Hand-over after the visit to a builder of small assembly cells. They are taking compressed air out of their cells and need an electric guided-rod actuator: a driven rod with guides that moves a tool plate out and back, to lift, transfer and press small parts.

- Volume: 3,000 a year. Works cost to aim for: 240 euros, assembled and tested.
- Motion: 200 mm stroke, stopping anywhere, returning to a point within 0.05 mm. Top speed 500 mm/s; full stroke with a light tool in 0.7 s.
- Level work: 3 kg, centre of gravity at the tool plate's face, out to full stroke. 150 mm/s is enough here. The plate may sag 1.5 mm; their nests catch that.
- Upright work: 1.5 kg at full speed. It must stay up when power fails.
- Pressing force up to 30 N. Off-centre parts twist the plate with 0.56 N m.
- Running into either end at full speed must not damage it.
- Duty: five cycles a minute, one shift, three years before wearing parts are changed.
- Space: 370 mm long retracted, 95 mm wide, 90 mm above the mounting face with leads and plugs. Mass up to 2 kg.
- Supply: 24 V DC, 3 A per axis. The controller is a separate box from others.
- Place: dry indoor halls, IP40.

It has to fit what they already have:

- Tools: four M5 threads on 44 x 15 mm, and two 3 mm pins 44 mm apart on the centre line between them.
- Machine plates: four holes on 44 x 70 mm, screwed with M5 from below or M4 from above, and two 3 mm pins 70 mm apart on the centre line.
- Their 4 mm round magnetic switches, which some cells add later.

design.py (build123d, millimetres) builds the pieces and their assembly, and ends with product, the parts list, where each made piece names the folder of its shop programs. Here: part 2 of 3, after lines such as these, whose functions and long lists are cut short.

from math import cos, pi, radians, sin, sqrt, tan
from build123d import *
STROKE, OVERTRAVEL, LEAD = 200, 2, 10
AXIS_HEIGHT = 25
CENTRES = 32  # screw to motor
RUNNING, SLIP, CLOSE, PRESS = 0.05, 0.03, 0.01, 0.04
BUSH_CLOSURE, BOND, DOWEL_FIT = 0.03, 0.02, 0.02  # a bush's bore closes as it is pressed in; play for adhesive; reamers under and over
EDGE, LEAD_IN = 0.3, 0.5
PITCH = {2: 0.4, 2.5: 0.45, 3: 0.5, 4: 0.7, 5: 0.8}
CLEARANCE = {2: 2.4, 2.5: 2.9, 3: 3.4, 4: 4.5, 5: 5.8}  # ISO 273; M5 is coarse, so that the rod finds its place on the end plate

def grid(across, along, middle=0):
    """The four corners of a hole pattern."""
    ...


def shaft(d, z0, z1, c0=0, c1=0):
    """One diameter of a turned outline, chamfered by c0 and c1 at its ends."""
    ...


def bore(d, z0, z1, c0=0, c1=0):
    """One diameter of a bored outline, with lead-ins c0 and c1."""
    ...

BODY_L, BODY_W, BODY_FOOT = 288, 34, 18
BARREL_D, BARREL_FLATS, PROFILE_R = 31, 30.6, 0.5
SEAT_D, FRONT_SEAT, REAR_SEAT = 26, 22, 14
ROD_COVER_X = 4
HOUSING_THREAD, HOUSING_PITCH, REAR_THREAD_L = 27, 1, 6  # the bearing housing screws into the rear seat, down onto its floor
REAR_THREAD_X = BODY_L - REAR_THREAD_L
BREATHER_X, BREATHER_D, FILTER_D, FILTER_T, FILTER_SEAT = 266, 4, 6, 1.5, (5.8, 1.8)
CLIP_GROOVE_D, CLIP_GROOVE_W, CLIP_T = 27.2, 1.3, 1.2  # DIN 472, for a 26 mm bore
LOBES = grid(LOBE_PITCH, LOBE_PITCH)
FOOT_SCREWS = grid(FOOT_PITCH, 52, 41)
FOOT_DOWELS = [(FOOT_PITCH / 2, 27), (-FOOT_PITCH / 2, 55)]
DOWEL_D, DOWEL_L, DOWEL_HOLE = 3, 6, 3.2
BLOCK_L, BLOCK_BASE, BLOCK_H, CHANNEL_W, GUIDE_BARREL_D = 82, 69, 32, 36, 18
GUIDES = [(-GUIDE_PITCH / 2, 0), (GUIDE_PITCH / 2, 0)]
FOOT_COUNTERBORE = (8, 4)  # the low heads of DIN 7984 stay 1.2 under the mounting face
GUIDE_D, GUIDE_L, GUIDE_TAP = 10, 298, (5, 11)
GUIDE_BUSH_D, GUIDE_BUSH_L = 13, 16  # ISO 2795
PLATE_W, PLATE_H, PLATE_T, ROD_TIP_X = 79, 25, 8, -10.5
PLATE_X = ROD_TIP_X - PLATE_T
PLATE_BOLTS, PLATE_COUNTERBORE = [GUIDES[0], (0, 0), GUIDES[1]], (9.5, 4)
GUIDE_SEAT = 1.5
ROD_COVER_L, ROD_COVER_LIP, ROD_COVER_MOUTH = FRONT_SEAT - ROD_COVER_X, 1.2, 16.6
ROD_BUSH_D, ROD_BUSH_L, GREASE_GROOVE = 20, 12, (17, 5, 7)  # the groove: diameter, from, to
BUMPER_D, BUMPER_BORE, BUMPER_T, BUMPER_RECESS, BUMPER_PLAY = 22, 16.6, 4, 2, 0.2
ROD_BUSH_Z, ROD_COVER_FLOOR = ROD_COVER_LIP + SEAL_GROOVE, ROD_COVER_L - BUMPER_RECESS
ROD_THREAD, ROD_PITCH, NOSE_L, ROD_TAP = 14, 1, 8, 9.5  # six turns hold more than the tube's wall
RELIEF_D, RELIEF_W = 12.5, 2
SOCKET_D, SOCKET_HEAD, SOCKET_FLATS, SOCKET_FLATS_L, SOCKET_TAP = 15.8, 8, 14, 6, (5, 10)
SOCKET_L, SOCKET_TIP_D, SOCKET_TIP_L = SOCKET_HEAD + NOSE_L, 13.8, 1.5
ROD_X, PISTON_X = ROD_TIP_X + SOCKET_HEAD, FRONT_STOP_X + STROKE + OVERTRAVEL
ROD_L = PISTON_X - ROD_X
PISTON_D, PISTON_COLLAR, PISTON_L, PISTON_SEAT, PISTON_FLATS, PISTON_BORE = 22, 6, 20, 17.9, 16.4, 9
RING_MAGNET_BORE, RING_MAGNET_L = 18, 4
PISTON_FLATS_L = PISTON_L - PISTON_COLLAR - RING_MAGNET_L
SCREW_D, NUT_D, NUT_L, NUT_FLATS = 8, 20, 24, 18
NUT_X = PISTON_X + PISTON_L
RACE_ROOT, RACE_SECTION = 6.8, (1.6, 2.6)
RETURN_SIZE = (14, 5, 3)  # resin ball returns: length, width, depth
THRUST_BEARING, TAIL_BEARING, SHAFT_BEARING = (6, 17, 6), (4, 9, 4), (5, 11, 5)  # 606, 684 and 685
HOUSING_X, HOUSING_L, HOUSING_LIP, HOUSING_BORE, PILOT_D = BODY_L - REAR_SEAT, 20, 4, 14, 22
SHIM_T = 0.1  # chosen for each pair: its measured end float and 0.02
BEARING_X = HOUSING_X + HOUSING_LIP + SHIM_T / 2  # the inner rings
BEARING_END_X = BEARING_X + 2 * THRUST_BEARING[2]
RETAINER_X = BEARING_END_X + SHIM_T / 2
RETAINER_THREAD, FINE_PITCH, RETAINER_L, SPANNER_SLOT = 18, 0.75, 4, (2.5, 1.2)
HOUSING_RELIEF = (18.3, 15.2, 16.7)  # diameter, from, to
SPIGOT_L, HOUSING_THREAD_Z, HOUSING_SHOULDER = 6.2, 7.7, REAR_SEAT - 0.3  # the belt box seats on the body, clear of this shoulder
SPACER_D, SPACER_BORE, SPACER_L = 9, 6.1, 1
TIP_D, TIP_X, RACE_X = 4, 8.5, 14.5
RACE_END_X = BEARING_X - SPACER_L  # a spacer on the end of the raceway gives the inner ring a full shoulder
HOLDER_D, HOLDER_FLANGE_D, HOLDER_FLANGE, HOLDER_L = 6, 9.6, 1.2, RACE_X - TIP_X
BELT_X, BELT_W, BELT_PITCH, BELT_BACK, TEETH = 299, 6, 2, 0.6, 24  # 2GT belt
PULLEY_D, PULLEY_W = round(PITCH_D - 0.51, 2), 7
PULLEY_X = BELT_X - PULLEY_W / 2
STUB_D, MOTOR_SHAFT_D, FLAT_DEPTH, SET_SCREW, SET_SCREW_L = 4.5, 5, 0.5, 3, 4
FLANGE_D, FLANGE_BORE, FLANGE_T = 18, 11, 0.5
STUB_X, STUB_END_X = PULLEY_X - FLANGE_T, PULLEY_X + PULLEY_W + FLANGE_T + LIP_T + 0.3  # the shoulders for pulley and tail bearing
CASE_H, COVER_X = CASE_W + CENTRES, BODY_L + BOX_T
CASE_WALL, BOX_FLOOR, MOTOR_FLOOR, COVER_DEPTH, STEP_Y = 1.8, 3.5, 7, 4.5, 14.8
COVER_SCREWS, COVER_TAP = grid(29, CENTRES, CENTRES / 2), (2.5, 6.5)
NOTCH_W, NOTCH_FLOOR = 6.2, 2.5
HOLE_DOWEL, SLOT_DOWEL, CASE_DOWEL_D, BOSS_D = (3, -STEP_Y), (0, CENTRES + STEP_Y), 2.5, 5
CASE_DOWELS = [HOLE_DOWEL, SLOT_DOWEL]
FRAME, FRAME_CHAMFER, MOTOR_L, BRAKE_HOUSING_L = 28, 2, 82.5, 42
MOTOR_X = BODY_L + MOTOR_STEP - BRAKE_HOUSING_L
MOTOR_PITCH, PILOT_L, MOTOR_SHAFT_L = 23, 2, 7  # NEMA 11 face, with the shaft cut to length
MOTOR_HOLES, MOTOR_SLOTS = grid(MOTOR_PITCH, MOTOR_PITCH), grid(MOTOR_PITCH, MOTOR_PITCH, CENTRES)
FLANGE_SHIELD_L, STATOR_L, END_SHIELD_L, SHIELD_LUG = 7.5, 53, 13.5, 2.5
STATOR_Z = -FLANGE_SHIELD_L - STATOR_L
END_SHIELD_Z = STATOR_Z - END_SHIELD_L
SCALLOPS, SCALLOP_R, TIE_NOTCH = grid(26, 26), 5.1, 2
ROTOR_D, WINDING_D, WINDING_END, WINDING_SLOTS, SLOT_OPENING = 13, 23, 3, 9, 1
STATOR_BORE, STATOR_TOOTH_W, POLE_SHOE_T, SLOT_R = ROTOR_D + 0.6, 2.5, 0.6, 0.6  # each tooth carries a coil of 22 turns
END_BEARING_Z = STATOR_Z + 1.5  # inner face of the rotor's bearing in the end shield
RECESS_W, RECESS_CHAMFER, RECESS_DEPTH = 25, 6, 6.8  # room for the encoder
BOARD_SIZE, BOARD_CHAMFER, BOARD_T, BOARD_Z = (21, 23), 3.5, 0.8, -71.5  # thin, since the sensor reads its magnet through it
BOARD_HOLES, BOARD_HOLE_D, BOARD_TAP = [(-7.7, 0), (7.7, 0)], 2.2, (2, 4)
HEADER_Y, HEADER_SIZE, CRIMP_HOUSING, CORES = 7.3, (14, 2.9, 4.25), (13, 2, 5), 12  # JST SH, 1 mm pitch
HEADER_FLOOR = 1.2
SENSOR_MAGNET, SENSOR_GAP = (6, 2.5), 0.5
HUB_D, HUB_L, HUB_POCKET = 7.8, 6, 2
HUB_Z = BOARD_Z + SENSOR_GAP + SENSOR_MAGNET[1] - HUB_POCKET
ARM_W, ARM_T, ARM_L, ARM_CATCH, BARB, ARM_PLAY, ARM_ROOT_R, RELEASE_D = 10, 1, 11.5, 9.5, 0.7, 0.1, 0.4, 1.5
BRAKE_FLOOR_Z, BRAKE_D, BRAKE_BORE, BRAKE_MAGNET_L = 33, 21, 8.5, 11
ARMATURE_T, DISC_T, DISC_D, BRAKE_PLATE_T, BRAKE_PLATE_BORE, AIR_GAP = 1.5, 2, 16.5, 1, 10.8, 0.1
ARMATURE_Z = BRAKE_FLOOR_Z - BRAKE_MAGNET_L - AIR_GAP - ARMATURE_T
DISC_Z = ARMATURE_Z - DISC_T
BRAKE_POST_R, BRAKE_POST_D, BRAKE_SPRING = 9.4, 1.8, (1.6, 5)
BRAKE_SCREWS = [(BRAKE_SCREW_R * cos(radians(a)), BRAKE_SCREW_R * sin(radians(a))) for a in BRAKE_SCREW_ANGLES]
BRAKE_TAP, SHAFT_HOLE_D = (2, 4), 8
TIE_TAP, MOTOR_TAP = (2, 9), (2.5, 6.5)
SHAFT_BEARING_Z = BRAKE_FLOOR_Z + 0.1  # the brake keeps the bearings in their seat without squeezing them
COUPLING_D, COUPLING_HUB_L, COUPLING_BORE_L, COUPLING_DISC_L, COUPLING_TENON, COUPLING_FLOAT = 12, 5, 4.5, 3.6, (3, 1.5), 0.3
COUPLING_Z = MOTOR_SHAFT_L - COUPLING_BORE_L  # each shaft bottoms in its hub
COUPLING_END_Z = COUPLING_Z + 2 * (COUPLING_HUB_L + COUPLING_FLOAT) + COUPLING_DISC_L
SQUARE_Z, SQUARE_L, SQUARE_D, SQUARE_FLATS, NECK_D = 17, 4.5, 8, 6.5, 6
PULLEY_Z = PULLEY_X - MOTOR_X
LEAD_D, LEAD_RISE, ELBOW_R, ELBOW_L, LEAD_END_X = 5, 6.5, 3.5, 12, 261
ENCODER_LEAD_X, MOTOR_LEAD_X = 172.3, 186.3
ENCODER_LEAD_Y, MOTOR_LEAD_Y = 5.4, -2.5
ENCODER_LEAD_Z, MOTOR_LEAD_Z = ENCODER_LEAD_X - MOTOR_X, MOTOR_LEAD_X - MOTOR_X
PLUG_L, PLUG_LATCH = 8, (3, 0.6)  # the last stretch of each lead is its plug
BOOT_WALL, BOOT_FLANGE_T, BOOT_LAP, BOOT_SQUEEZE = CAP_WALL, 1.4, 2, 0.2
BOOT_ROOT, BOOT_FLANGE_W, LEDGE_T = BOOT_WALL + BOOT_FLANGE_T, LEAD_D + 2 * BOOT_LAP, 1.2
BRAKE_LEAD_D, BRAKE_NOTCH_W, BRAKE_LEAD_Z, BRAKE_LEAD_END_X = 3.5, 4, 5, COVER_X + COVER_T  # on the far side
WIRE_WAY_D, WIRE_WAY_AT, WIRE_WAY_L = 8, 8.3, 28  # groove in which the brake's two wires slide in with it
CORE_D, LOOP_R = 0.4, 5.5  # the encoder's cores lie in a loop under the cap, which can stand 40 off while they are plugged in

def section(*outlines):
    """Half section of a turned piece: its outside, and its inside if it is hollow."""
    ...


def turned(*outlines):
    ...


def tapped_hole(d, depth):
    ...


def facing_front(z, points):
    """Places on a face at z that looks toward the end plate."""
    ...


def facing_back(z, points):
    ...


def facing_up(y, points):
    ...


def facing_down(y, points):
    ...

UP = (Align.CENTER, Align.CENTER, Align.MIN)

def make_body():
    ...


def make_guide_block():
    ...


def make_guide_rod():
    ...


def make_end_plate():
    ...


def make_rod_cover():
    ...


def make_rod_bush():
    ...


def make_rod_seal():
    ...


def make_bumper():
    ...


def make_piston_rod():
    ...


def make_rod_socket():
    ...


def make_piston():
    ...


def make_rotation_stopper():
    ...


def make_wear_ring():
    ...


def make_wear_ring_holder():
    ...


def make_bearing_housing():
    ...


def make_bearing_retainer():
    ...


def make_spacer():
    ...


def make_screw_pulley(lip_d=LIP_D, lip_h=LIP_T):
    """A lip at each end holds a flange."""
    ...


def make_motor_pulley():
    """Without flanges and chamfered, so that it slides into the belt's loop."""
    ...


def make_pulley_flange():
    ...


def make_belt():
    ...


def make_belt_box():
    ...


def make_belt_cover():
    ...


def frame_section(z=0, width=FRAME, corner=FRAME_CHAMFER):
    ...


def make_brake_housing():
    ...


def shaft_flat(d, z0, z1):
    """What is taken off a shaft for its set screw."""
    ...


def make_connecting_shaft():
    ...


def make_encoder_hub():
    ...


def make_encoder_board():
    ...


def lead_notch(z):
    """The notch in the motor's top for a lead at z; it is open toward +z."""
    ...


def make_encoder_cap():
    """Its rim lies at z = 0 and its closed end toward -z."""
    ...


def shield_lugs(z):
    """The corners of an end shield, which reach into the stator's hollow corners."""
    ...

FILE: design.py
def make_motor_flange():
    with BuildPart() as shield:
        extrude(frame_section(), -FLANGE_SHIELD_L)
        extrude(shield_lugs(-FLANGE_SHIELD_L), -SHIELD_LUG)
        revolve(section(shaft(PILOT_D - SLIP, 0, PILOT_L, 0, EDGE)), Axis.Z)
        with Locations(*facing_front(-FLANGE_SHIELD_L, [(0, 0)])):
            CounterBoreHole(SHAFT_HOLE_D / 2, SHAFT_BEARING[1] / 2, SHAFT_BEARING[2])
        with Locations(*MOTOR_HOLES):
            Hole(CLEARANCE[TIE_TAP[0]] / 2)
    return shield.part


def winding_slots():
    """The room for the coils, between parallel teeth and behind their shoes."""
    with BuildSketch(Plane.XY.offset(STATOR_Z + WINDING_END)) as sketch:
        Circle(WINDING_D / 2)
        Circle(STATOR_BORE / 2 + POLE_SHOE_T, mode=Mode.SUBTRACT)
        with PolarLocations(WINDING_D / 2, WINDING_SLOTS, 180 / WINDING_SLOTS):
            Rectangle(WINDING_D / 2, STATOR_TOOTH_W, mode=Mode.SUBTRACT)
        fillet(sketch.vertices(), SLOT_R)
    return sketch.sketch


def make_motor_stator():
    with BuildPart() as stator:
        with BuildSketch(Plane.XY.offset(STATOR_Z)):
            Rectangle(FRAME, FRAME)
            with Locations(*SCALLOPS):
                Circle(SCALLOP_R, mode=Mode.SUBTRACT)
            Circle(STATOR_BORE / 2, mode=Mode.SUBTRACT)
            with PolarLocations(ROTOR_D / 2, WINDING_SLOTS):  # each slot is open to the bore
                Rectangle((WINDING_D - ROTOR_D) / 2, SLOT_OPENING, mode=Mode.SUBTRACT)
        extrude(amount=STATOR_L)
        with Locations((0, 0, STATOR_Z), (0, 0, -FLANGE_SHIELD_L - WINDING_END)):
            Cylinder(WINDING_D / 2 + 0.5, WINDING_END, align=UP, mode=Mode.SUBTRACT)
        extrude(winding_slots(), STATOR_L - 2 * WINDING_END, mode=Mode.SUBTRACT)
    return stator.part


def make_motor_winding():
    with BuildPart() as winding:
        extrude(winding_slots(), STATOR_L - 2 * WINDING_END)
        for z in (STATOR_Z + 0.5, -FLANGE_SHIELD_L - WINDING_END):
            ends = (z, z + WINDING_END - 0.5, EDGE, EDGE)
            revolve(section(shaft(WINDING_D, *ends), bore(ROTOR_D + 1.4, *ends)), Axis.Z)
    return winding.part


def make_motor_end_shield():
    with BuildPart() as shield:
        extrude(frame_section(END_SHIELD_Z), END_SHIELD_L)
        extrude(shield_lugs(STATOR_Z), SHIELD_LUG)
        revolve(section(shaft(ROTOR_D + 1, STATOR_Z, END_BEARING_Z)), Axis.Z)
        extrude(frame_section(END_SHIELD_Z, RECESS_W, RECESS_CHAMFER), RECESS_DEPTH, mode=Mode.SUBTRACT)
        with BuildSketch(Plane.XZ):  # ways for the cap's arms, each with a lead-in and a catch
            face, catch = RECESS_W / 2, END_SHIELD_Z + ARM_CATCH
            Polygon((face - 2 * ARM_T, END_SHIELD_Z), (face + LEAD_IN, END_SHIELD_Z), (face, END_SHIELD_Z + LEAD_IN), (face, catch),
                    (face + BARB, catch), (face + BARB, STATOR_Z), (face - 2 * ARM_T, STATOR_Z), align=None)
            mirror(about=Plane.YZ)
        extrude(amount=ARM_W / 2, both=True, mode=Mode.SUBTRACT)
        with Locations(Location((face, 0, catch + RELEASE_D / 2 + 0.1), (0, 90, 0))):
            Cylinder(RELEASE_D / 2, FRAME, align=UP, mode=Mode.SUBTRACT)
        with Locations(*facing_back(BOARD_Z, BOARD_HOLES)):  # posts for the board
            Cylinder(2.2, RECESS_DEPTH, align=UP)
        with Locations(*facing_front(BOARD_Z, BOARD_HOLES)):
            add(tapped_hole(*BOARD_TAP), mode=Mode.SUBTRACT)
        with Locations((0, 0, END_BEARING_Z)):
            CounterBoreHole(HUB_D / 2 + 0.6, SHAFT_BEARING[1] / 2, SHAFT_BEARING[2])
        with BuildSketch(Plane.XY.offset(END_SHIELD_Z)):  # notches for the heads of the tie screws
            with Locations(*grid(FRAME, FRAME)):
                RectangleRounded(9.4, 9.4, 2.2)
        extrude(amount=TIE_NOTCH, mode=Mode.SUBTRACT)
        with Locations(*facing_back(STATOR_Z, MOTOR_HOLES)):
            Hole(CLEARANCE[TIE_TAP[0]] / 2)
        add(lead_notch(MOTOR_LEAD_Z), mode=Mode.SUBTRACT)
        with BuildSketch(Plane.XY.offset(MOTOR_LEAD_Z - LEAD_D / 2)):  # slot for the boot's flange, and the way to the winding
            with Locations((0, FRAME / 2 - BOOT_WALL)):
                Rectangle(BOOT_FLANGE_W, BOOT_FLANGE_T, align=(Align.CENTER, Align.MAX))
                Rectangle(LEAD_D, LEAD_D + 0.5, align=(Align.CENTER, Align.MAX))
        extrude(amount=END_SHIELD_L, mode=Mode.SUBTRACT)
    return shield.part


def make_motor_rotor():
    with BuildPart() as rotor:
        revolve(section(shaft(MOTOR_SHAFT_D - CLOSE, HUB_Z + HUB_POCKET + 0.3, MOTOR_SHAFT_L, EDGE, EDGE)), Axis.Z)
        revolve(section(shaft(NECK_D, END_BEARING_Z, -FLANGE_SHIELD_L)), Axis.Z)
        revolve(section(shaft(ROTOR_D, STATOR_Z + WINDING_END, -FLANGE_SHIELD_L - WINDING_END)), Axis.Z)
        add(shaft_flat(MOTOR_SHAFT_D, COUPLING_Z, MOTOR_SHAFT_L), mode=Mode.SUBTRACT)
    return rotor.part


# ================================================================ bought: coupling
def make_coupling_hub():
    width, height = COUPLING_TENON
    with BuildPart() as hub:
        Box(width, 2 * COUPLING_D, COUPLING_HUB_L + height, rotation=(0, 0, 45), align=UP)
        chamfer(hub.edges().group_by(Axis.Z)[-1], 0.2)
        Cylinder(COUPLING_D / 2, COUPLING_HUB_L + height, align=UP, mode=Mode.INTERSECT)
        Cylinder(COUPLING_D / 2, COUPLING_HUB_L, align=UP)
        revolve(section(bore(MOTOR_SHAFT_D, 0, COUPLING_BORE_L, EDGE)), Axis.Z, mode=Mode.SUBTRACT)
        with Locations(*facing_up(0, [(0, COUPLING_HUB_L / 2)])):
            Cylinder(SET_SCREW / 2, COUPLING_D, align=UP, mode=Mode.SUBTRACT)
    return hub.part


def make_coupling_disc():
    width, depth = COUPLING_TENON
    with BuildPart() as disc:
        Cylinder(COUPLING_D / 2, COUPLING_DISC_L, align=UP)
        with Locations(Rot(Z=45), Pos(0, 0, COUPLING_DISC_L - depth) * Rot(Z=-45)):
            Box(width, 2 * COUPLING_D, depth, align=UP, mode=Mode.SUBTRACT)
    return disc.part


# ================================================================ bought: brake
def make_brake_yoke():
    with BuildPart() as magnet:
        ends = (BRAKE_FLOOR_Z - BRAKE_MAGNET_L, BRAKE_FLOOR_Z)
        revolve(section(shaft(BRAKE_D, ends[0], ends[1] - 3) + shaft(PILOT_D - RUNNING, ends[1] - 3, ends[1], 0, LEAD_IN), bore(BRAKE_BORE, *ends)), Axis.Z)
        add(make_brake_coil(), mode=Mode.SUBTRACT)
        with Locations((0, 0, ARMATURE_Z + ARMATURE_T)), PolarLocations(BRAKE_POST_R, 3, 60):
            Cylinder(BRAKE_SPRING[0] / 2 + RUNNING, BRAKE_SPRING[1], align=UP, mode=Mode.SUBTRACT)
        with Locations(*facing_back(BRAKE_FLOOR_Z, BRAKE_SCREWS)):
            Hole(BRAKE_TAP[0] / 2, BRAKE_TAP[1])
    return magnet.part


def make_brake_coil():
    with BuildPart() as coil:
        with BuildSketch(Plane.XY.offset(BRAKE_FLOOR_Z - BRAKE_MAGNET_L)):
            Circle(DISC_D / 2)
            Circle(BRAKE_BORE / 2 + 1.2, mode=Mode.SUBTRACT)
        extrude(amount=BRAKE_MAGNET_L - BRAKE_TAP[1] - 0.5)
    return coil.part


def make_brake_armature():
    with BuildPart() as armature:
        with BuildSketch(Plane.XY.offset(ARMATURE_Z)):
            Circle(BRAKE_D / 2)
            Circle(BRAKE_BORE / 2, mode=Mode.SUBTRACT)
            with PolarLocations(BRAKE_POST_R + 1, 3):
                SlotCenterToCenter(2, BRAKE_POST_D + RUNNING, mode=Mode.SUBTRACT)
        extrude(amount=ARMATURE_T)
    return armature.part


def make_brake_plate():
    with BuildPart() as plate:
        with BuildSketch(Plane.XY.offset(DISC_Z)):
            Circle(BRAKE_D / 2)
            Circle(BRAKE_PLATE_BORE / 2, mode=Mode.SUBTRACT)
        extrude(amount=-BRAKE_PLATE_T)
        with BuildSketch(Plane.XY.offset(DISC_Z)):
            with PolarLocations(BRAKE_POST_R, 3):
                Circle(BRAKE_POST_D / 2)
        extrude(amount=DISC_T + ARMATURE_T + AIR_GAP)
    return plate.part


def make_brake_disc():
    with BuildPart() as disc:
        with BuildSketch(Plane.XY.offset(DISC_Z)):
            Circle(DISC_D / 2)
            RectangleRounded(SQUARE_FLATS + RUNNING, SQUARE_FLATS + RUNNING, 0.5, mode=Mode.SUBTRACT)
        extrude(amount=DISC_T)
    return disc.part


# ================================================================ bought: ball screw
def make_ball_screw():
    """Its z is the station along the product. Both ends are turned below the root, so that the raceway runs out."""
    stretches = 4
    length = (RACE_END_X - RACE_X) / stretches
    tip = shaft(TIP_D, TIP_X, RACE_X, EDGE)
    driven_end = (shaft(THRUST_BEARING[0], RACE_END_X, STUB_X, 0, EDGE) + shaft(STUB_D - CLOSE, STUB_X, STUB_END_X)
                  + shaft(TAIL_BEARING[0] - CLOSE, STUB_END_X, COVER_X + TAIL_BEARING[2], 0, EDGE))
    with BuildPart() as stretch:  # two starts of raceway
        with BuildLine():
            Helix(LEAD, length, SCREW_D / 2)
        with BuildSketch():
            Circle(SCREW_D / 2)
            with PolarLocations(RACE_ROOT / 2 + RACE_SECTION[0], 2):
                Ellipse(*RACE_SECTION, mode=Mode.SUBTRACT)
        sweep(is_frenet=True)
    with BuildPart() as screw:
        with Locations(*[Pos(0, 0, RACE_X + k * length) * Rot(Z=360 * k * length / LEAD) for k in range(stretches)]):
            add(stretch.part)
        revolve(section(tip), Axis.Z)
        revolve(section(driven_end), Axis.Z)
        add(shaft_flat(STUB_D, PULLEY_X + 1, STUB_END_X), mode=Mode.SUBTRACT)
    return screw.part


def make_ball_return():
    length, width, depth = RETURN_SIZE
    with BuildPart() as insert:
        with BuildSketch(*facing_up(NUT_FLATS / 2, [(0, NUT_L / 2)])):
            SlotOverall(length, width, rotation=90)
        extrude(amount=-depth)
        with Locations(*facing_up(NUT_FLATS / 2 - depth, [(0, NUT_L / 2)])):  # wings that keep it in the nut
            Box(width, length + 2, 1, align=UP)
    return insert.part


def make_ball_nut():
    with BuildPart() as nut:
        revolve(section(shaft(ROD_THREAD, -NOSE_L, 0, 0.7) + shaft(NUT_D, 0, NUT_L, 0, EDGE), bore(SCREW_D + 0.1, -NOSE_L, NUT_L)), Axis.Z)
        with Locations(*[(0, side * (NUT_FLATS + NUT_D) / 2, NUT_L / 2) for side in (-1, 1)]):
            Box(NUT_D, NUT_D, NUT_L - 6, mode=Mode.SUBTRACT)
        with PolarLocations(0, 2):
            add(make_ball_return(), mode=Mode.SUBTRACT)
    return nut.part


# ================================================================ bought: standard parts
def make_inner_ring(d, outside, width):
    return turned(shaft(d + 0.32 * (outside - d), 0, width), bore(d, 0, width, 0.2, 0.2))


def make_outer_ring(d, outside, width):
    return turned(shaft(outside, 0, width, EDGE, EDGE), bore(d + 0.32 * (outside - d) + 0.2, 0, width))


def make_guide_bush():
    return turned(shaft(GUIDE_BUSH_D + PRESS, 0, GUIDE_BUSH_L, EDGE, EDGE), bore(GUIDE_D + BUSH_CLOSURE, 0, GUIDE_BUSH_L, EDGE, EDGE))


def make_cap_screw(d, length, head_d, head_h, key):
    with BuildPart() as screw:
        revolve(section(shaft(d, -length, 0, 0.12 * d) + shaft(head_d, 0, head_h, 0, 0.08 * d)), Axis.Z)
        with BuildSketch(Plane.XY.offset(head_h)):
            RegularPolygon(key / 2, 6, major_radius=False)
        extrude(amount=-0.55 * head_h, mode=Mode.SUBTRACT)
    return screw.part


def make_pan_screw(d, length, head_h):
    with BuildPart() as screw:
        revolve(section(shaft(d, -length, 0, 0.12 * d) + shaft(2 * d, 0, head_h)), Axis.Z)
        fillet(screw.edges().sort_by(Axis.Z)[-1], 0.55 * head_h)
        with BuildSketch(Plane.XY.offset(head_h)):
            Rectangle(d, d / 4)
            Rectangle(d / 4, d)
        extrude(amount=-0.6 * head_h, mode=Mode.SUBTRACT)
    return screw.part


def make_set_screw():
    with BuildPart() as screw:
        revolve(section(shaft(SET_SCREW, -SET_SCREW_L, 0, 0.12 * SET_SCREW)), Axis.Z)
        with BuildSketch():
            RegularPolygon(SET_SCREW / 4, 6, major_radius=False)
        extrude(amount=-0.4 * SET_SCREW, mode=Mode.SUBTRACT)
    return screw.part


def make_lock_nut(flats=10, height=3):
    with BuildPart() as nut:
        with BuildSketch():
            RegularPolygon(flats / 2, 6, major_radius=False)
        extrude(amount=height)
        revolve(section(shaft(flats + 1.6, 0, height, 0.7, 0.7), bore(THRUST_BEARING[0], 0, height)), Axis.Z, mode=Mode.INTERSECT)
    return nut.part


def make_dowel(d):
    return turned(shaft(d, 0, DOWEL_L, d / 10, d / 10))


def make_retaining_ring():
    eyes = [(side * 4.2, -10.6) for side in (-1, 1)]
    with BuildPart() as ring:
        with BuildSketch():
            Circle(CLIP_GROOVE_D / 2)
            with Locations((0, -0.6)):
                Circle(CLIP_GROOVE_D / 2 - 2.2, mode=Mode.SUBTRACT)
            Rectangle(2 * eyes[1][0], CLIP_GROOVE_D, align=(Align.CENTER, Align.MAX), mode=Mode.SUBTRACT)
            with Locations(*eyes):
                Circle(2.1)
                Circle(1, mode=Mode.SUBTRACT)
        extrude(amount=CLIP_T)
    return ring.part


# ================================================================ bought: leads
def make_boot(to_seam, aside=0, d=LEAD_D, notch=LEAD_D, collar=False):
    """The right-angle boot that is moulded onto a lead. It rises from y = 0 and leaves along z, set aside along x;
    its tongue fills the notch as far as the seam, and is squeezed there."""
    corners = [(0, -BOOT_WALL, 0), (0, LEAD_RISE, 0)] + [(aside, LEAD_RISE, 0.6 * ELBOW_L)] * bool(aside) + [(aside, LEAD_RISE, ELBOW_L)]
    way, tongue = to_seam / abs(to_seam), abs(to_seam) + BOOT_SQUEEZE
    under, width = (Align.CENTER, Align.MAX), notch + 2 * BOOT_LAP
    with BuildPart() as boot:
        with BuildLine():
            FilletPolyline(*corners, radius=ELBOW_R)
        with BuildSketch(Plane.XZ.offset(BOOT_WALL)):
            Circle(d / 2)
        sweep()
        with BuildSketch():
            Rectangle(notch - 0.1, BOOT_WALL, align=under)
        extrude(amount=way * tongue)
        with BuildSketch(Plane.XY.offset(-way * notch / 2)):
            with Locations((0, -BOOT_WALL)):
                Rectangle(width, BOOT_FLANGE_T, align=under)
            if collar:
                Rectangle(notch, BOOT_WALL, align=under)
                Rectangle(width, BOOT_FLANGE_T, align=(Align.CENTER, Align.MIN))
        extrude(amount=way * (tongue + notch / 2))
    return boot.part


def make_plug(pins, rows, pitch):
    """A crimp housing with a latch, keyed by two chamfers; its lead enters at z = 0."""
    width, height = (pins / rows + 1) * pitch, rows * pitch + 2
    latch_w, latch_t = PLUG_LATCH
    with BuildPart() as plug:
        Box(width, height, PLUG_L, align=UP)
        chamfer(plug.edges().filter_by(Axis.Z).group_by(Axis.Y)[0], 0.8)
        with BuildSketch(Plane.XY.offset(PLUG_L)):
            with GridLocations(pitch, pitch, pins // rows, rows):
                Rectangle(pitch / 2, pitch / 2)
        extrude(amount=-PLUG_L / 2, mode=Mode.SUBTRACT)
        with Locations((0, height / 2 + latch_t / 2, PLUG_L - 2 * latch_t)):
            Box(latch_w, latch_t, 2 * latch_t, align=UP)
        with Locations((0, height / 2 + 1.5 * latch_t, 1)):
            Box(latch_w, latch_t, PLUG_L - 1, align=UP)
        with BuildSketch(Plane.YZ):
            top = height / 2 + 2 * latch_t
            Polygon((top, PLUG_L / 2), (top + latch_t, PLUG_L / 2), (top, 0.75 * PLUG_L), align=None)
        extrude(amount=latch_w / 4, both=True)
    return plug.part


def make_crimp_housing(tight=PRESS):
    width, thickness, height = CRIMP_HOUSING
    with BuildPart() as housing:
        with Locations((0, HEADER_Y, HEADER_FLOOR)):
            Box(width + tight, thickness + tight, height, align=UP)
        chamfer(housing.edges().filter_by(Axis.Z).group_by(Axis.Y)[0], 0.6)  # keyed
    return housing.part


def make_header():
    with BuildPart() as header:
        with Locations((0, HEADER_Y)):
            Box(*HEADER_SIZE, align=UP)
        add(make_crimp_housing(tight=0), mode=Mode.SUBTRACT)
    return header.part


# ================================================================ assembly
def on_screw(x):
    """A piece's place on the screw's axis, with its origin at station x."""
    return Pos(x, 0, AXIS_HEIGHT) * Plane.YZ.location


def on_motor(z=0):
    """A piece's place on the motor's axis, z beyond the motor's face."""
    return on_screw(MOTOR_X + z) * Pos(0, CENTRES)


def set_screw_on(d, z):
    return facing_up(d / 2 - FLAT_DEPTH + SET_SCREW_L, [(0, z)])[0]


TURNED_ROUND = Rot(0, 180, 0)
MOTOR_HEIGHT = AXIS_HEIGHT + CENTRES
LEAD_HEIGHT = MOTOR_HEIGHT + FRAME / 2 + LEAD_RISE
BRAKE_LEAD_X, BRAKE_LEAD_Y = MOTOR_X + BRAKE_LEAD_Z, FRAME / 2 + LEAD_RISE

if __name__ == "__main__":
    guide_bush, guide_rod, bumper, flange, ball_return = make_guide_bush(), make_guide_rod(), make_bumper(), make_pulley_flange(), make_ball_return()
    thrust_inner, thrust_outer = make_inner_ring(*THRUST_BEARING), make_outer_ring(*THRUST_BEARING)
    shaft_inner, shaft_outer = make_inner_ring(*SHAFT_BEARING), make_outer_ring(*SHAFT_BEARING)
    plate_bolt, foot_screw, box_screw = make_cap_screw(5, 12, 8.5, 3.5, 3), make_cap_screw(4, 8, 7, 2.8, 2.5), make_cap_screw(3, 10, 5.5, 3, 2.5)
    motor_screw, brake_screw = make_cap_screw(2.5, 8, 4.5, 2.5, 2), make_cap_screw(2, 12, 3.8, 2, 1.5)
    cover_screw, tie_screw, board_screw = make_pan_screw(2.5, 8, 2.1), make_pan_screw(2, 80, 1.6), make_pan_screw(2, 4, 1.6)
    set_screw, spacer, coupling_hub = make_set_screw(), make_spacer(), make_coupling_hub()
    foot_dowel, cover_dowel = make_dowel(DOWEL_D), make_dowel(CASE_DOWEL_D)
    breather_filter = turned(shaft(FILTER_D, 0, FILTER_T, 0.2, 0.2))
    shim = turned(shaft(THRUST_BEARING[1] - 0.1, 0, SHIM_T), bore(HOUSING_BORE, 0, SHIM_T))
    piston_magnet = turned(shaft(PISTON_D, 0, RING_MAGNET_L), bore(RING_MAGNET_BORE, 0, RING_MAGNET_L, EDGE, EDGE))
    sensor_magnet = turned(shaft(SENSOR_MAGNET[0], 0, SENSOR_MAGNET[1], 0.2, 0.2))
    brake_spring = turned(shaft(BRAKE_SPRING[0], 0, BRAKE_SPRING[1]), bore(BRAKE_SPRING[0] - 0.6, 0, BRAKE_SPRING[1]))
    thrust_places = [on_screw(BEARING_X + k * THRUST_BEARING[2]) for k in range(2)]
    shaft_places = [on_motor(SHAFT_BEARING_Z + k * SHAFT_BEARING[2]) for k in (1, 0)]
    hub_places = [on_motor(COUPLING_Z), on_motor(COUPLING_END_Z) * TURNED_ROUND]
    on_board = on_motor(BOARD_Z) * Rot(180, 0, 0)  # its socket lies at the bottom, away from the lead
    rotor_places = [on_motor(END_BEARING_Z - SHAFT_BEARING[2]), on_motor(-FLANGE_SHIELD_L)]

    assembly = Compound(children=[
        on_screw(0) * make_body(),  # Body-1
        on_screw(0) * facing_down(FILTER_SEAT[1] - BARREL_D / 2, [(0, BREATHER_X)])[0] * breather_filter,  # Breather filter-1
        on_screw(0) * make_guide_block(),  # Guide block-1
        *[on_screw(x) * Pos(at) * guide_bush for x in (0, BLOCK_L - GUIDE_BUSH_L) for at in GUIDES],  # Guide bush
        *[on_screw(0) * at * foot_dowel for at in facing_up(-BODY_FOOT - DOWEL_L / 2, FOOT_DOWELS)],  # Block dowel
        *[on_screw(0) * at * foot_screw for at in facing_down(FOOT_COUNTERBORE[1] - AXIS_HEIGHT, FOOT_SCREWS)],  # Block screw
        on_screw(ROD_COVER_X) * make_rod_cover(),  # Rod cover-1
        on_screw(ROD_COVER_X + ROD_COVER_LIP) * make_rod_seal(),  # Rod seal-1
        on_screw(ROD_COVER_X + ROD_BUSH_Z) * make_rod_bush(),  # Rod bush-1
        on_screw(ROD_COVER_X - CLIP_T) * make_retaining_ring(),  # Retaining ring-1
        on_screw(FRONT_SEAT - BUMPER_RECESS) * bumper,  # Bumper-1
        on_screw(HOUSING_X + BUMPER_RECESS) * TURNED_ROUND * bumper,  # Bumper-2

        on_screw(PLATE_X) * make_end_plate(),  # End plate-1
        *[on_screw(PLATE_X) * at * plate_bolt for at in facing_front(PLATE_COUNTERBORE[1], PLATE_BOLTS)],  # Plate bolt
        *[on_screw(ROD_TIP_X - GUIDE_SEAT) * Pos(at) * guide_rod for at in GUIDES],  # Guide rod
        on_screw(ROD_TIP_X) * make_rod_socket(),  # Rod socket-1
        on_screw(ROD_X) * make_piston_rod(),  # Piston rod-1
        on_screw(PISTON_X) * make_piston(),  # Piston-1
        on_screw(PISTON_X + PISTON_COLLAR) * piston_magnet,  # Piston magnet-1
        on_screw(NUT_X - PISTON_FLATS_L) * make_rotation_stopper(),  # Rotation stopper-1
        on_screw(NUT_X) * make_ball_nut(),  # Ball nut-1
        *[on_screw(NUT_X) * Rot(Z=turn) * ball_return for turn in (0, 180)],  # Ball return

        on_screw(0) * make_ball_screw(),  # Ball screw-1
        on_screw(TIP_X) * make_wear_ring_holder(),  # Wear ring holder-1
        on_screw(TIP_X + HOLDER_FLANGE + 0.1) * make_wear_ring(),  # Wear ring-1
        on_screw(HOUSING_X) * make_bearing_housing(),  # Bearing housing-1
        *[at * thrust_inner for at in thrust_places],  # Screw bearing inner ring
        *[at * Pos(0, 0, side * SHIM_T / 2) * thrust_outer for at, side in zip(thrust_places, (-1, 1))],  # Screw bearing outer ring
        on_screw(BEARING_X + THRUST_BEARING[2] - SHIM_T / 2) * shim,  # Preload shim-1
        on_screw(RETAINER_X) * make_bearing_retainer(),  # Bearing retainer-1
        *[on_screw(x) * spacer for x in (BEARING_END_X, RACE_END_X)],  # Spacer
        on_screw(BEARING_END_X + SPACER_L) * make_lock_nut(),  # Lock nut-1
        on_screw(COVER_X) * make_inner_ring(*TAIL_BEARING),  # Tail bearing inner ring-1
        on_screw(COVER_X) * make_outer_ring(*TAIL_BEARING),  # Tail bearing outer ring-1

        on_screw(PULLEY_X) * make_screw_pulley(),  # Screw pulley-1
        on_screw(BELT_X) * set_screw_on(STUB_D, 0) * set_screw,  # Set screw-1
        on_motor(PULLEY_Z) * make_motor_pulley(),  # Motor pulley-1
        on_motor(PULLEY_Z) * set_screw_on(MOTOR_SHAFT_D, PULLEY_W / 2) * set_screw,  # Set screw-2
        *[on_screw(PULLEY_X + z) * flange for z in (-FLANGE_T, PULLEY_W)],  # Pulley flange

        on_screw(BELT_X) * make_belt(),  # Belt-1
        on_screw(BODY_L) * make_belt_box(),  # Belt box-1
        *[on_screw(BODY_L + BOX_FLOOR) * Pos(at) * box_screw for at in LOBES],  # Box screw
        *[on_screw(BODY_L + MOTOR_FLOOR) * Pos(at) * motor_screw for at in MOTOR_SLOTS],  # Mounting screw
        *[on_screw(COVER_X - DOWEL_L / 2) * Pos(at) * cover_dowel for at in CASE_DOWELS],  # Cover dowel
        on_screw(COVER_X) * make_belt_cover(),  # Belt cover-1
        *[on_screw(COVER_X + NOTCH_FLOOR) * Pos(at) * cover_screw for at in COVER_SCREWS],  # Cover screw

        on_motor() * make_brake_housing(),  # Brake housing-1
        on_motor() * make_connecting_shaft(),  # Connecting shaft-1
        *[at * coupling_hub for at in hub_places],  # Coupling hub
        on_motor(COUPLING_Z + COUPLING_HUB_L + COUPLING_FLOAT) * make_coupling_disc(),  # Coupling disc-1
        *[at * set_screw_on(MOTOR_SHAFT_D, COUPLING_HUB_L / 2) * set_screw for at in hub_places],  # Set screw
        *[at * shaft_inner for at in shaft_places],  # Shaft bearing inner ring
        *[at * shaft_outer for at in shaft_places],  # Shaft bearing outer ring
        on_motor() * make_brake_yoke(),  # Brake yoke-1
        on_motor() * make_brake_coil(),  # Brake coil-1
        *[on_motor(ARMATURE_Z + ARMATURE_T) * at * brake_spring for at in PolarLocations(BRAKE_POST_R, 3, 60)],  # Brake spring
        on_motor() * make_brake_armature(),  # Brake armature-1
        on_motor() * make_brake_plate(),  # Brake plate-1
        on_motor() * make_brake_disc(),  # Brake disc-1
        *[on_motor(BRAKE_HOUSING_L) * Pos(at) * brake_screw for at in BRAKE_SCREWS],  # Brake screw

        on_motor() * make_motor_flange(),  # Motor flange-1
        on_motor() * make_motor_stator(),  # Motor stator-1
        on_motor() * make_motor_winding(),  # Motor winding-1
        on_motor() * make_motor_end_shield(),  # Motor end shield-1
        on_motor() * make_motor_rotor(),  # Motor rotor-1
        *[at * shaft_inner for at in rotor_places],  # Rotor bearing inner ring
        *[at * shaft_outer for at in rotor_places],  # Rotor bearing outer ring
        *[on_motor() * at * tie_screw for at in facing_front(END_SHIELD_Z + TIE_NOTCH, MOTOR_HOLES)],  # Tie screw
        on_motor(HUB_Z) * make_encoder_hub(),  # Encoder hub-1
        on_motor(BOARD_Z + SENSOR_GAP) * sensor_magnet,  # Encoder magnet-1
        on_board * make_encoder_board(),  # Encoder board-1
        *[on_motor() * at * board_screw for at in facing_front(BOARD_Z - BOARD_T, BOARD_HOLES)],  # Board screw
        on_board * Pos(0, 0, BOARD_T) * make_header(),  # Board socket-1
        on_board * Pos(0, 0, BOARD_T) * make_crimp_housing(),  # Board plug-1
        on_motor(END_SHIELD_Z) * make_encoder_cap(),  # Encoder cap-1

        on_motor(ENCODER_LEAD_Z) * Pos(0, FRAME / 2) * make_boot(END_SHIELD_Z - ENCODER_LEAD_Z, ENCODER_LEAD_Y),  # Encoder lead boot-1
        on_motor(MOTOR_LEAD_Z) * Pos(0, FRAME / 2) * make_boot(STATOR_Z - MOTOR_LEAD_Z),  # Motor lead boot-1
        on_motor(LEAD_END_X - PLUG_L - MOTOR_X) * Pos(ENCODER_LEAD_Y, FRAME / 2 + LEAD_RISE) * make_plug(CORES, 2, 1.5),  # Encoder plug-1
        on_motor(LEAD_END_X - PLUG_L - MOTOR_X) * Pos(MOTOR_LEAD_Y, FRAME / 2 + LEAD_RISE) * Rot(Z=90) * make_plug(3, 1, 2),  # Motor plug-1
        on_motor(BRAKE_LEAD_Z) * Rot(Z=-90) * Pos(0, FRAME / 2) * make_boot(-BRAKE_LEAD_Z, 0, BRAKE_LEAD_D, BRAKE_NOTCH_W, collar=True),  # Brake lead boot-1
        on_motor(BRAKE_LEAD_END_X - PLUG_L - MOTOR_X) * Pos(BRAKE_LEAD_Y, 0) * Rot(Z=-90) * make_plug(2, 1, 2),  # Brake plug-1
    ])

    def copies(name, count, first=1):
        return [f"{name}-{k}" for k in range(first, first + count)]

    def bearing(name, k):
        return [f"{name} bearing {ring} ring-{k}" for ring in ("inner", "outer")]

    def made(name, material, finish, **more):
        return {name: {"folder": name.lower().replace(" ", "_"), "material": material, "finish": finish, **more}}

    def thread(male, d, pitch, z0, z1, at=(0, 0)):
        return {"male": male, "d": d, "pitch": pitch, "from": [*at, z0], "to": [*at, z1]}

    def put(names, way=None, travel=30):
        step = {"put": [names] if isinstance(names, str) else names}
        return {**step, "from": way, "travel": travel} if way else step

    def cable(d, finish, *points):
        return {"d": d, "finish": finish, "through": [["frame", list(at), way] for at, way in points]}

    FRONT, REAR, ABOVE, BELOW, FAR, NEAR = [-1, 0, 0], [1, 0, 0], [0, 0, 1], [0, 0, -1], [0, 1, 0], [0, -1, 0]
    BAR, PROFILE, FREE_CUTTING, ACETAL = "aluminium 6061-T6", "aluminium 6063-T6", "free-cutting steel 11SMnPb30", "acetal (POM)"
    CASE_PAINT, SHEATH = "#303032 paint", "#d8d8d8 plastic"
    MOTOR = "brushless servo motor, 28 mm frame, 82.5 mm long, 6 poles, 24 V 50 W 3000 rpm, 0.16 N m rated, double shaft"
    COUPLING = "Oldham coupling 12 x 14.2, blind bores 5 and 5, 0.5 N m"
    RATED_TORQUE, PEAK_TORQUE, EFFICIENCY = 160, 160, 0.85  # N mm at 2.8 A, the controller's limit; belt and screw together
    rated_thrust, peak_thrust = (int(torque * 2 * pi / LEAD * EFFICIENCY) for torque in (RATED_TORQUE, PEAK_TORQUE))
    BRAKE = "spring-applied brake 22 x 16, 24 V 2.9 W 0.1 N m"  # three times the 21 N of slider and 1.5 kg hanging
    BALL_SCREW = "rolled ball screw 8 x 10, hardened, with machined ends and M14 x 1 nut"
    motor_fixed = ["Motor stator-1", "Motor winding-1", "Motor flange-1", "Motor end shield-1", *copies("Rotor bearing outer ring", 2)]
    motor_turning = ["Motor rotor-1", *copies("Rotor bearing inner ring", 2)]
    # The glue in these threads is thread locker, which a tool undoes; the other screws have it too and are not listed
    locked = [("Rod socket-1", "Piston rod-1"), ("Piston-1", "Piston rod-1"), ("Ball nut-1", "Piston-1"), ("Lock nut-1", "Ball screw-1"),
              ("Bearing retainer-1", "Bearing housing-1"), ("Bearing housing-1", "Body-1"),
              *zip(copies("Plate bolt", 3), ("Guide rod-1", "Rod socket-1", "Guide rod-2")),
              *zip(copies("Set screw", 4), ("Screw pulley-1", "Motor pulley-1", *copies("Coupling hub", 2)))]
    lead_root = MOTOR_HEIGHT + FRAME / 2 - BOOT_ROOT
    brake_root, brake_wire_x, brake_wire_y = FRAME / 2 - BOOT_ROOT, MOTOR_X + WIRE_WAY_L - 2, BRAKE_D / 2 + 0.4
    board_plug_x = MOTOR_X + BOARD_Z - BOARD_T - HEADER_FLOOR - CRIMP_HOUSING[2]

    def encoder_core(k):
        """From the boot once round the loop, in a bundle of four by three, and then fanned out to the board's plug."""
        out, deep, pin = (k // 3 - 1.5) * CORE_D, (k % 3 - 1) * CORE_D, k - (CORES - 1) / 2
        r, near_board, near_cap = LOOP_R + out, board_plug_x + 2.7 + deep, board_plug_x - 1.4
        return cable(CORE_D, "blue plastic", ((ENCODER_LEAD_X + deep, out, lead_root), BELOW), ((near_board, r, MOTOR_HEIGHT + 2), BELOW),
                     ((near_board, 0, MOTOR_HEIGHT + 2 - r), NEAR), ((near_board - 1, -r, MOTOR_HEIGHT + 2), ABOVE),
                     ((near_cap + 1 + deep, -LOOP_R / 2, MOTOR_HEIGHT + r), FAR), ((near_cap + deep, out, MOTOR_HEIGHT + 2), BELOW),
                     ((near_cap, pin, MOTOR_HEIGHT - HEADER_Y + 1.4), BELOW), ((board_plug_x, pin, MOTOR_HEIGHT - HEADER_Y), REAR))

    product = {
        "name": "Electric guide-rod actuator, size 16, 200 mm stroke",
        "yearly": 3000,
        "pieces": {
            **made("Body", PROFILE, "aluminium", threads=[thread(False, HOUSING_THREAD, HOUSING_PITCH, BODY_L, REAR_THREAD_X)]),
            **made("Guide block", PROFILE, "aluminium"),
            **made("Guide rod", "steel C45", "chrome"),
            **made("End plate", BAR, "aluminium"),
            **made("Rod cover", BAR, "aluminium"),
            **made("Rod seal", "rubber NBR", "black rubber"),
            **made("Rod bush", "phosphor bronze", "bronze"),
            **made("Bumper", "TPU", "#c9a04a plastic"),
            **made("Rod socket", FREE_CUTTING, "nickel", threads=[thread(True, ROD_THREAD, ROD_PITCH, SOCKET_HEAD + RELIEF_W, SOCKET_L)]),
            **made("Piston rod", "stainless steel 304", "chrome",
                   threads=[thread(False, ROD_THREAD, ROD_PITCH, 0, ROD_TAP), thread(False, ROD_THREAD, ROD_PITCH, ROD_L, ROD_L - ROD_TAP)]),
            **made("Piston", BAR, "aluminium",
                   threads=[thread(True, ROD_THREAD, ROD_PITCH, -RELIEF_W, -NOSE_L), thread(False, ROD_THREAD, ROD_PITCH, PISTON_L, PISTON_L - ROD_TAP)]),
            **made("Rotation stopper", ACETAL, "white plastic"),
            **made("Wear ring", ACETAL, "white plastic"),
            **made("Wear ring holder", "stainless steel 303", "stainless steel"),
            **made("Bearing housing", BAR, "aluminium", threads=[thread(False, RETAINER_THREAD, FINE_PITCH, HOUSING_L, HOUSING_RELIEF[2]),
                                                                 thread(True, HOUSING_THREAD, HOUSING_PITCH, HOUSING_SHOULDER, HOUSING_THREAD_Z)]),
            **made("Bearing retainer", BAR, "aluminium", threads=[thread(True, RETAINER_THREAD, FINE_PITCH, RETAINER_L, 0)]),
            **made("Spacer", FREE_CUTTING, "blackened steel"),
            **made("Screw pulley", BAR, "aluminium", set=True),
            **made("Motor pulley", BAR, "aluminium"),
            **made("Pulley flange", "aluminium 5052-H32", "aluminium"),
            **made("Belt box", "aluminium A380", CASE_PAINT),
            **made("Belt cover", "aluminium A380", CASE_PAINT),
            **made("Brake housing", PROFILE, "aluminium"),
            **made("Connecting shaft", FREE_CUTTING, "nickel"),
            **made("Encoder hub", "brass C360", "brass"),
            **made("Encoder board", "FR4", "green plastic"),
            **made("Encoder cap", "PC-ABS", "#b4b6b8 plastic"),
            "Motor stator": {"bought": MOTOR, "material": "electrical steel M270-35A", "finish": "black paint", "grams": 140},
            "Motor winding": {"bought": MOTOR, "material": "copper", "finish": "copper", "grams": 38},
            "Motor flange": {"bought": MOTOR, "material": "aluminium", "finish": "aluminium", "grams": 16},
            "Motor end shield": {"bought": MOTOR, "material": "aluminium", "finish": "aluminium", "grams": 16,
                                 "threads": [thread(False, 2, PITCH[2], BOARD_Z, BOARD_Z + BOARD_TAP[1], at) for at in BOARD_HOLES]},
            "Motor rotor": {"bought": MOTOR, "material": "steel", "finish": "steel", "grams": 46},
            "Rotor bearing inner ring": {"bought": MOTOR, "material": "steel", "finish": "steel", "grams": 0.6},
            "Rotor bearing outer ring": {"bought": MOTOR, "material": "steel", "finish": "steel", "grams": 1.3},
            "Brake yoke": {"bought": BRAKE, "material": "steel", "finish": "zinc steel", "grams": 19,
                           "threads": [thread(False, 2, PITCH[2], BRAKE_FLOOR_Z, BRAKE_FLOOR_Z - BRAKE_TAP[1], at) for at in BRAKE_SCREWS]},
            "Brake coil": {"bought": BRAKE, "material": "copper", "finish": "copper", "grams": 5},
            "Brake spring": {"bought": BRAKE, "material": "spring steel", "finish": "steel", "grams": 0.03},
            "Brake armature": {"bought": BRAKE, "material": "steel", "finish": "steel", "grams": 3},
            "Brake plate": {"bought": BRAKE, "material": "steel", "finish": "steel", "grams": 2},
            "Brake disc": {"bought": BRAKE, "material": "bakelite", "finish": "#5a4632 plastic", "grams": 1},
            "Coupling hub": {"bought": COUPLING, "material": "aluminium", "finish": "aluminium", "grams": 1.3,
                             "threads": [{"male": False, "d": SET_SCREW, "pitch": PITCH[SET_SCREW],
                                          "from": [0, COUPLING_D / 2, COUPLING_HUB_L / 2], "to": [0, MOTOR_SHAFT_D / 2 - FLAT_DEPTH, COUPLING_HUB_L / 2]}]},
            "Coupling disc": {"bought": COUPLING, "material": ACETAL, "finish": "black plastic", "grams": 0.4},
            "Ball screw": {"bought": BALL_SCREW, "material": "steel", "finish": "steel", "grams": 100,
                           "threads": [thread(True, THRUST_BEARING[0], FINE_PITCH, BEARING_END_X, STUB_X)]},
            "Ball nut": {"bought": BALL_SCREW, "material": "steel", "finish": "steel", "grams": 48, "threads": [thread(True, ROD_THREAD, ROD_PITCH, 0, -NOSE_L)]},
            "Ball return": {"bought": BALL_SCREW, "material": ACETAL, "finish": "#d0502a plastic", "grams": 0.3},
            "Belt": {"bought": "toothed belt 112-2GT-6, glass cord", "material": "rubber CR", "finish": "black rubber", "grams": 1},
            "Screw bearing inner ring": {"bought": "ball bearing 606-2Z, 6 x 17 x 6", "material": "steel", "finish": "steel", "grams": 2},
            "Screw bearing outer ring": {"bought": "ball bearing 606-2Z, 6 x 17 x 6", "material": "steel", "finish": "steel", "grams": 4},
            "Guide bush": {"bought": "sintered bronze bush ISO 2795 10 x 13 x 16, sized and oil-impregnated", "material": "sintered bronze", "finish": "bronze", "grams": 6},
            "Preload shim": {"bought": "shim ring 14 x 16.9, graded 0.05 to 0.15 by 0.01", "material": "spring steel", "finish": "steel", "grams": 0.06},
            "Breather filter": {"bought": "porous polyethylene filter disc 6 x 1.5, 100 um", "material": "HDPE", "finish": "white plastic", "grams": 0.03},
            "Tail bearing inner ring": {"bought": "BEARING 684"},
            "Tail bearing outer ring": {"bought": "BEARING 684"},
            "Shaft bearing inner ring": {"bought": "BEARING 685"},
            "Shaft bearing outer ring": {"bought": "BEARING 685"},
            "Piston magnet": {"bought": "bonded ring magnet 22 x 18 x 4", "material": "ferrite", "finish": "dark grey plastic", "grams": 2},
            "Encoder magnet": {"bought": "diametrically magnetised NdFeB sensor magnet 6 x 2.5, N45H", "material": "steel", "finish": "nickel", "grams": 0.5},
            "Retaining ring": {"bought": "internal circlip DIN 472 26 x 1.2", "material": "spring steel", "finish": "blackened steel", "grams": 1.5, "flexible": True},
            "Plate bolt": {"bought": "low head socket cap screw DIN 7984 M5x12", "material": "steel", "finish": "nickel", "grams": 3,
                           "threads": [thread(True, 5, PITCH[5], 0, -12)]},
            "Block screw": {"bought": "low head socket cap screw DIN 7984 M4x8", "material": "steel", "finish": "blackened steel", "grams": 1.3,
                            "threads": [thread(True, 4, PITCH[4], 0, -8)]},
            "Box screw": {"bought": "ISO4762 M3x10"},
            "Mounting screw": {"bought": "ISO4762 M2.5x8"},
            "Brake screw": {"bought": "ISO4762 M2x12"},
            "Cover screw": {"bought": "ISO7045 M2.5x8", "finish": "nickel"},
            "Tie screw": {"bought": "motor through-bolt M2x80, cross-recessed pan head", "material": "steel", "finish": "nickel", "grams": 2.1,
                          "threads": [thread(True, 2, PITCH[2], -68, -80)]},
            "Board screw": {"bought": "ISO7045 M2x4"},
            "Set screw": {"bought": "ISO4026 M3x4"},
            "Lock nut": {"bought": "ISO4035 M6x0.75"},
            "Block dowel": {"bought": "ISO2338 3x6"},
            "Cover dowel": {"bought": "ISO2338 2.5x6"},
            "Encoder lead boot": {"bought": "moulded right-angle cable boot with strain relief, 12 cores", "material": "TPE", "finish": SHEATH, "grams": 1},
            "Motor lead boot": {"bought": MOTOR, "material": "TPE", "finish": SHEATH, "grams": 1},
            "Brake lead boot": {"bought": "moulded right-angle cable boot with strain relief, 2 cores", "material": "TPE", "finish": SHEATH, "grams": 0.5},
            "Encoder plug": {"bought": "latching plug JST ZPDR-12V-S, 12 pins, 2 A", "material": "PA6", "finish": SHEATH, "grams": 0.5},
            "Motor plug": {"bought": "latching plug JST PAP-03V-S, 3 pins, 3 A", "material": "PA6", "finish": SHEATH, "grams": 0.3},
            "Brake plug": {"bought": "latching plug JST PAP-02V-S, 2 pins, 3 A", "material": "PA6", "finish": SHEATH, "grams": 0.2},
            "Board socket": {"bought": "connector JST BM12B-SRSS-TB, 12 pins, 1 A", "material": "PA6", "finish": "#e8e0c8 plastic", "grams": 0.2},
            "Board plug": {"bought": "plug JST SHR-12V-S, 12 pins, 1 A", "material": "PA6", "finish": "white plastic", "grams": 0.1},
        },
        "bodies": {
            "frame": ["Body-1"],
            "slider": ["End plate-1", *copies("Plate bolt", 3), *copies("Guide rod", 2), "Rod socket-1", "Piston rod-1", "Piston-1", "Piston magnet-1",
                       "Rotation stopper-1", "Ball nut-1", *copies("Ball return", 2)],
            # The wear ring floats on its holder and need not turn with it
            "screw": ["Ball screw-1", "Wear ring holder-1", "Wear ring-1", *copies("Screw bearing inner ring", 2), *copies("Spacer", 2), "Lock nut-1",
                      "Screw pulley-1", *copies("Pulley flange", 2), "Set screw-1", "Tail bearing inner ring-1"],
            "rotor": [*motor_turning, *copies("Coupling hub", 2), "Coupling disc-1", "Connecting shaft-1", *copies("Set screw", 3, 2), "Brake disc-1",
                      *copies("Shaft bearing inner ring", 2), "Motor pulley-1", "Encoder hub-1", "Encoder magnet-1"],
        },
        "joins": [
            *[[bush, "Guide block-1", "press"] for bush in copies("Guide bush", 4)],
            *[[dowel, "Guide block-1", "press"] for dowel in copies("Block dowel", 2)],
            *[[dowel, "Belt box-1", "press"] for dowel in copies("Cover dowel", 2)],
            ["Breather filter-1", "Body-1", "press"],
            *[["Screw pulley-1", rim, "stake"] for rim in copies("Pulley flange", 2)],
            ["Rod bush-1", "Rod cover-1", "press"],
            ["Bumper-1", "Rod cover-1", "snap"],
            ["Bumper-2", "Bearing housing-1", "snap"],
            ["Wear ring holder-1", "Ball screw-1", "glue"],  # retaining compound
            *[[*pair, "glue"] for pair in locked],
            ["Tail bearing outer ring-1", "Belt cover-1", "press"],
            ["Encoder hub-1", "Motor rotor-1", "glue"],
            ["Encoder magnet-1", "Encoder hub-1", "glue"],
            ["Encoder cap-1", "Motor end shield-1", "snap"],
            ["Board socket-1", "Encoder board-1", "solder"],
            ["Board plug-1", "Board socket-1", "press"],  # the connector's friction lock, which unplugs by hand
        ],
        # The rod bush is tight in its seat at both ends of these bands
        "tolerances": {
            "Rod bush": {"features": [{"at": [(ROD_BUSH_D + PRESS) / 2, 0, ROD_BUSH_L / 2], "size": "js7"}]},
            "Rod cover": {"features": [{"at": [ROD_BUSH_D / 2, 0, ROD_BUSH_Z + ROD_BUSH_L / 2], "size": "H7"}]},
        },
        "joints": [
            {"name": "stroke", "type": "slide", "on": "frame", "moves": "slider", "at": [BLOCK_L / 2, 0, AXIS_HEIGHT], "axis": FRONT, "range": [-OVERTRAVEL, STROKE + OVERTRAVEL]},
            {"name": "screw", "type": "hinge", "on": "frame", "moves": "screw", "at": [BEARING_X + THRUST_BEARING[2], 0, AXIS_HEIGHT], "axis": REAR},
            {"name": "rotor", "type": "hinge", "on": "frame", "moves": "rotor", "at": [MOTOR_X, 0, MOTOR_HEIGHT], "axis": REAR},
        ],
        "stops": [
            {"joint": "stroke", "at": -OVERTRAVEL, "between": ["Ball nut-1", "Bumper-2"]},
            {"joint": "stroke", "at": STROKE + OVERTRAVEL, "between": ["Piston-1", "Bumper-1"]},
        ],
        # The power runs from the rotor through belt and screw to the stroke; they are listed from the stroke back
        "couples": [
            {"follows": "screw", "drive": "stroke", "ratio": 360 / LEAD, "between": ["Ball screw-1", "Ball nut-1"], "unit": True},
            {"follows": "rotor", "drive": "screw", "between": ["Motor pulley-1", "Screw pulley-1"], "belt": "Belt-1"},
        ],
        # The motor gives 85 N for good, at the controller's limit; 16 to 30 N is the controller's setting for pushing on a workpiece.
        # 3 kg overhung at full stroke (200 mm/s at most) puts 252 N on the oiled bushes: at a friction of 0.15 and with the seal
        # that takes 41 N, and 55 N at 3 m/s2. Lifting 1.5 kg at 3 m/s2 takes 34 N.
        "drives": [{"joint": "stroke", "by": ["Motor stator-1", "Motor rotor-1"], "rated": rated_thrust, "peak": peak_thrust, "speed": 500, "brake": True}],
        "tools": [{"on": "End plate-1", "at": [PLATE_X, 0, AXIS_HEIGHT], "payload_kg": 3}],  # level; 1.5 kg upright
        # Rails, all from the separate controller, which limits their currents and is fused on 24 V DC:
        #   motor power 24 V, 2.8 A at most: three-phase bridge > motor plug > 3 x 0.33 mm2 > winding
        #   brake 24 V, 0.12 A: lock output > brake plug > 2 x 0.14 mm2 > coil
        #   encoder 5 V, 0.12 A: encoder input > encoder plug > 12 x 0.05 mm2 > socket J1 on the board (A, B, Z as pairs; U, V, W)
        # The stop button on the controller cuts motor power and the lock output, and the brake closes.
        "cables": [
            cable(LEAD_D, SHEATH, ((ENCODER_LEAD_X + ELBOW_L, ENCODER_LEAD_Y, LEAD_HEIGHT), REAR), ((LEAD_END_X - PLUG_L, ENCODER_LEAD_Y, LEAD_HEIGHT), REAR)),
            cable(LEAD_D, SHEATH, ((MOTOR_LEAD_X + ELBOW_L, 0, LEAD_HEIGHT), REAR), ((LEAD_END_X - PLUG_L, MOTOR_LEAD_Y, LEAD_HEIGHT), REAR)),
            cable(BRAKE_LEAD_D, SHEATH, ((BRAKE_LEAD_X + ELBOW_L, BRAKE_LEAD_Y, MOTOR_HEIGHT), REAR), ((BRAKE_LEAD_END_X - PLUG_L, BRAKE_LEAD_Y, MOTOR_HEIGHT), REAR)),
            *[cable(0.7, "yellow plastic", ((brake_wire_x, brake_wire_y, z), FRONT), ((MOTOR_X + SQUARE_Z - 2, brake_wire_y, z), FRONT),
                    ((BRAKE_LEAD_X + 2.1, brake_root - 2.1, z), FRONT), ((BRAKE_LEAD_X, brake_root, z), FAR)) for z in (MOTOR_HEIGHT - 0.5, MOTOR_HEIGHT + 0.5)],
            *[cable(0.9, f"{colour} plastic", ((MOTOR_LEAD_X, y, lead_root), BELOW), ((MOTOR_X + STATOR_Z + 0.5, y, lead_root - 3.5), REAR))
              for y, colour in ((-1.2, "red"), (0, "white"), (1.2, "black"))],
            *[encoder_core(k) for k in range(CORES)],
        ],
        "order": [
            {"group": "piston", "steps": [put("Piston-1"), put("Piston magnet-1", REAR), put("Rotation stopper-1", REAR)]},
            {"group": "bearings", "steps": [
                put("Bearing housing-1"), put("Bumper-2", FRONT), put(bearing("Screw", 1), REAR), put("Preload shim-1", REAR), put(bearing("Screw", 2), REAR)]},
            {"group": "screw set", "steps": [
                put(["Ball screw-1", "Ball nut-1", *copies("Ball return", 2)]), put("@piston", FRONT, 250),
                put("Wear ring-1", FRONT), put("Wear ring holder-1", FRONT), put("Piston rod-1", FRONT, 230),  # screw and rod bore take lithium grease
                put("Rod socket-1", FRONT),  # all three rod threads are tightened between the flats of socket and nut
                put("Spacer-2", REAR, 45), put("@bearings", REAR, 45), put("Spacer-1", REAR), put("Lock nut-1", REAR), put("Bearing retainer-1", REAR)]},
            {"group": "rod cover", "steps": [
                put("Rod cover-1"), put("Rod seal-1", REAR), put("Rod bush-1", REAR), put("Bumper-1", REAR)]},  # the bush's groove is filled with grease
            {"group": "connecting shaft", "steps": [put("Connecting shaft-1"), put("Coupling hub-2", FRONT), put("Set screw-4", ABOVE)]},
            {"group": "brake", "steps": [
                put("Brake housing-1"), *[put(bearing("Shaft", k), FRONT, 50) for k in (1, 2)],
                put(["Brake yoke-1", "Brake coil-1", *copies("Brake spring", 3), "Brake armature-1", "Brake plate-1", "Brake disc-1"], FRONT, 50),
                put("Brake lead boot-1", FRONT),  # follows the brake on its finished lead
                put(copies("Brake screw", 3), REAR), put("@connecting shaft", FRONT, 60), put("Motor pulley-1", REAR), put("Set screw-2", ABOVE)]},
            {"group": "flanged pulley", "steps": [put("Screw pulley-1"), put("Pulley flange-1", FRONT), put("Pulley flange-2", REAR)]},
            {"group": "board", "steps": [put("Encoder board-1"), put("Board socket-1", FRONT)]},
            {"group": "cap", "steps": [put("Encoder cap-1"), put("Encoder lead boot-1", REAR)]},
            {"group": "motor unit", "steps": [
                put([*motor_fixed, *motor_turning, "Motor lead boot-1"]), put("Coupling hub-1", REAR), put("Set screw-3", ABOVE), put("Coupling disc-1", REAR),
                put("@brake", REAR, 60), put(copies("Tie screw", 4), FRONT, 90),
                put("Encoder hub-1", FRONT), put("Encoder magnet-1", FRONT), put("@board", FRONT), put(copies("Board screw", 2), FRONT),
                # With the brake open and the rotor held on phase U by direct current, zero, pole pairs and counts are burnt in through the test pads.
                put("Board plug-1", FRONT), put("@cap", FRONT)]},
            {"group": "belt cover", "steps": [put("Belt cover-1"), put(bearing("Tail", 1), FRONT)]},
            {"group": "guide block", "steps": [
                put("Guide block-1"), put(copies("Guide bush", 2), FRONT), put(copies("Guide bush", 2, 3), REAR), put(copies("Block dowel", 2), ABOVE, 40)]},
            put("Body-1"), put("Breather filter-1", BELOW),
            put("@screw set", REAR, 300),  # its housing is screwed home with 5 N m
            put("@rod cover", FRONT, 40), put("Retaining ring-1", FRONT),
            put("@flanged pulley", REAR), put("Set screw-1", ABOVE),  # in the open; the box then passes over the pulley
            put("Belt box-1", REAR), put(copies("Box screw", 4), REAR), put(copies("Cover dowel", 2), REAR),
            {"put": ["Belt-1"], "in_place": "threaded"},  # the endless belt is looped over the flanged pulley
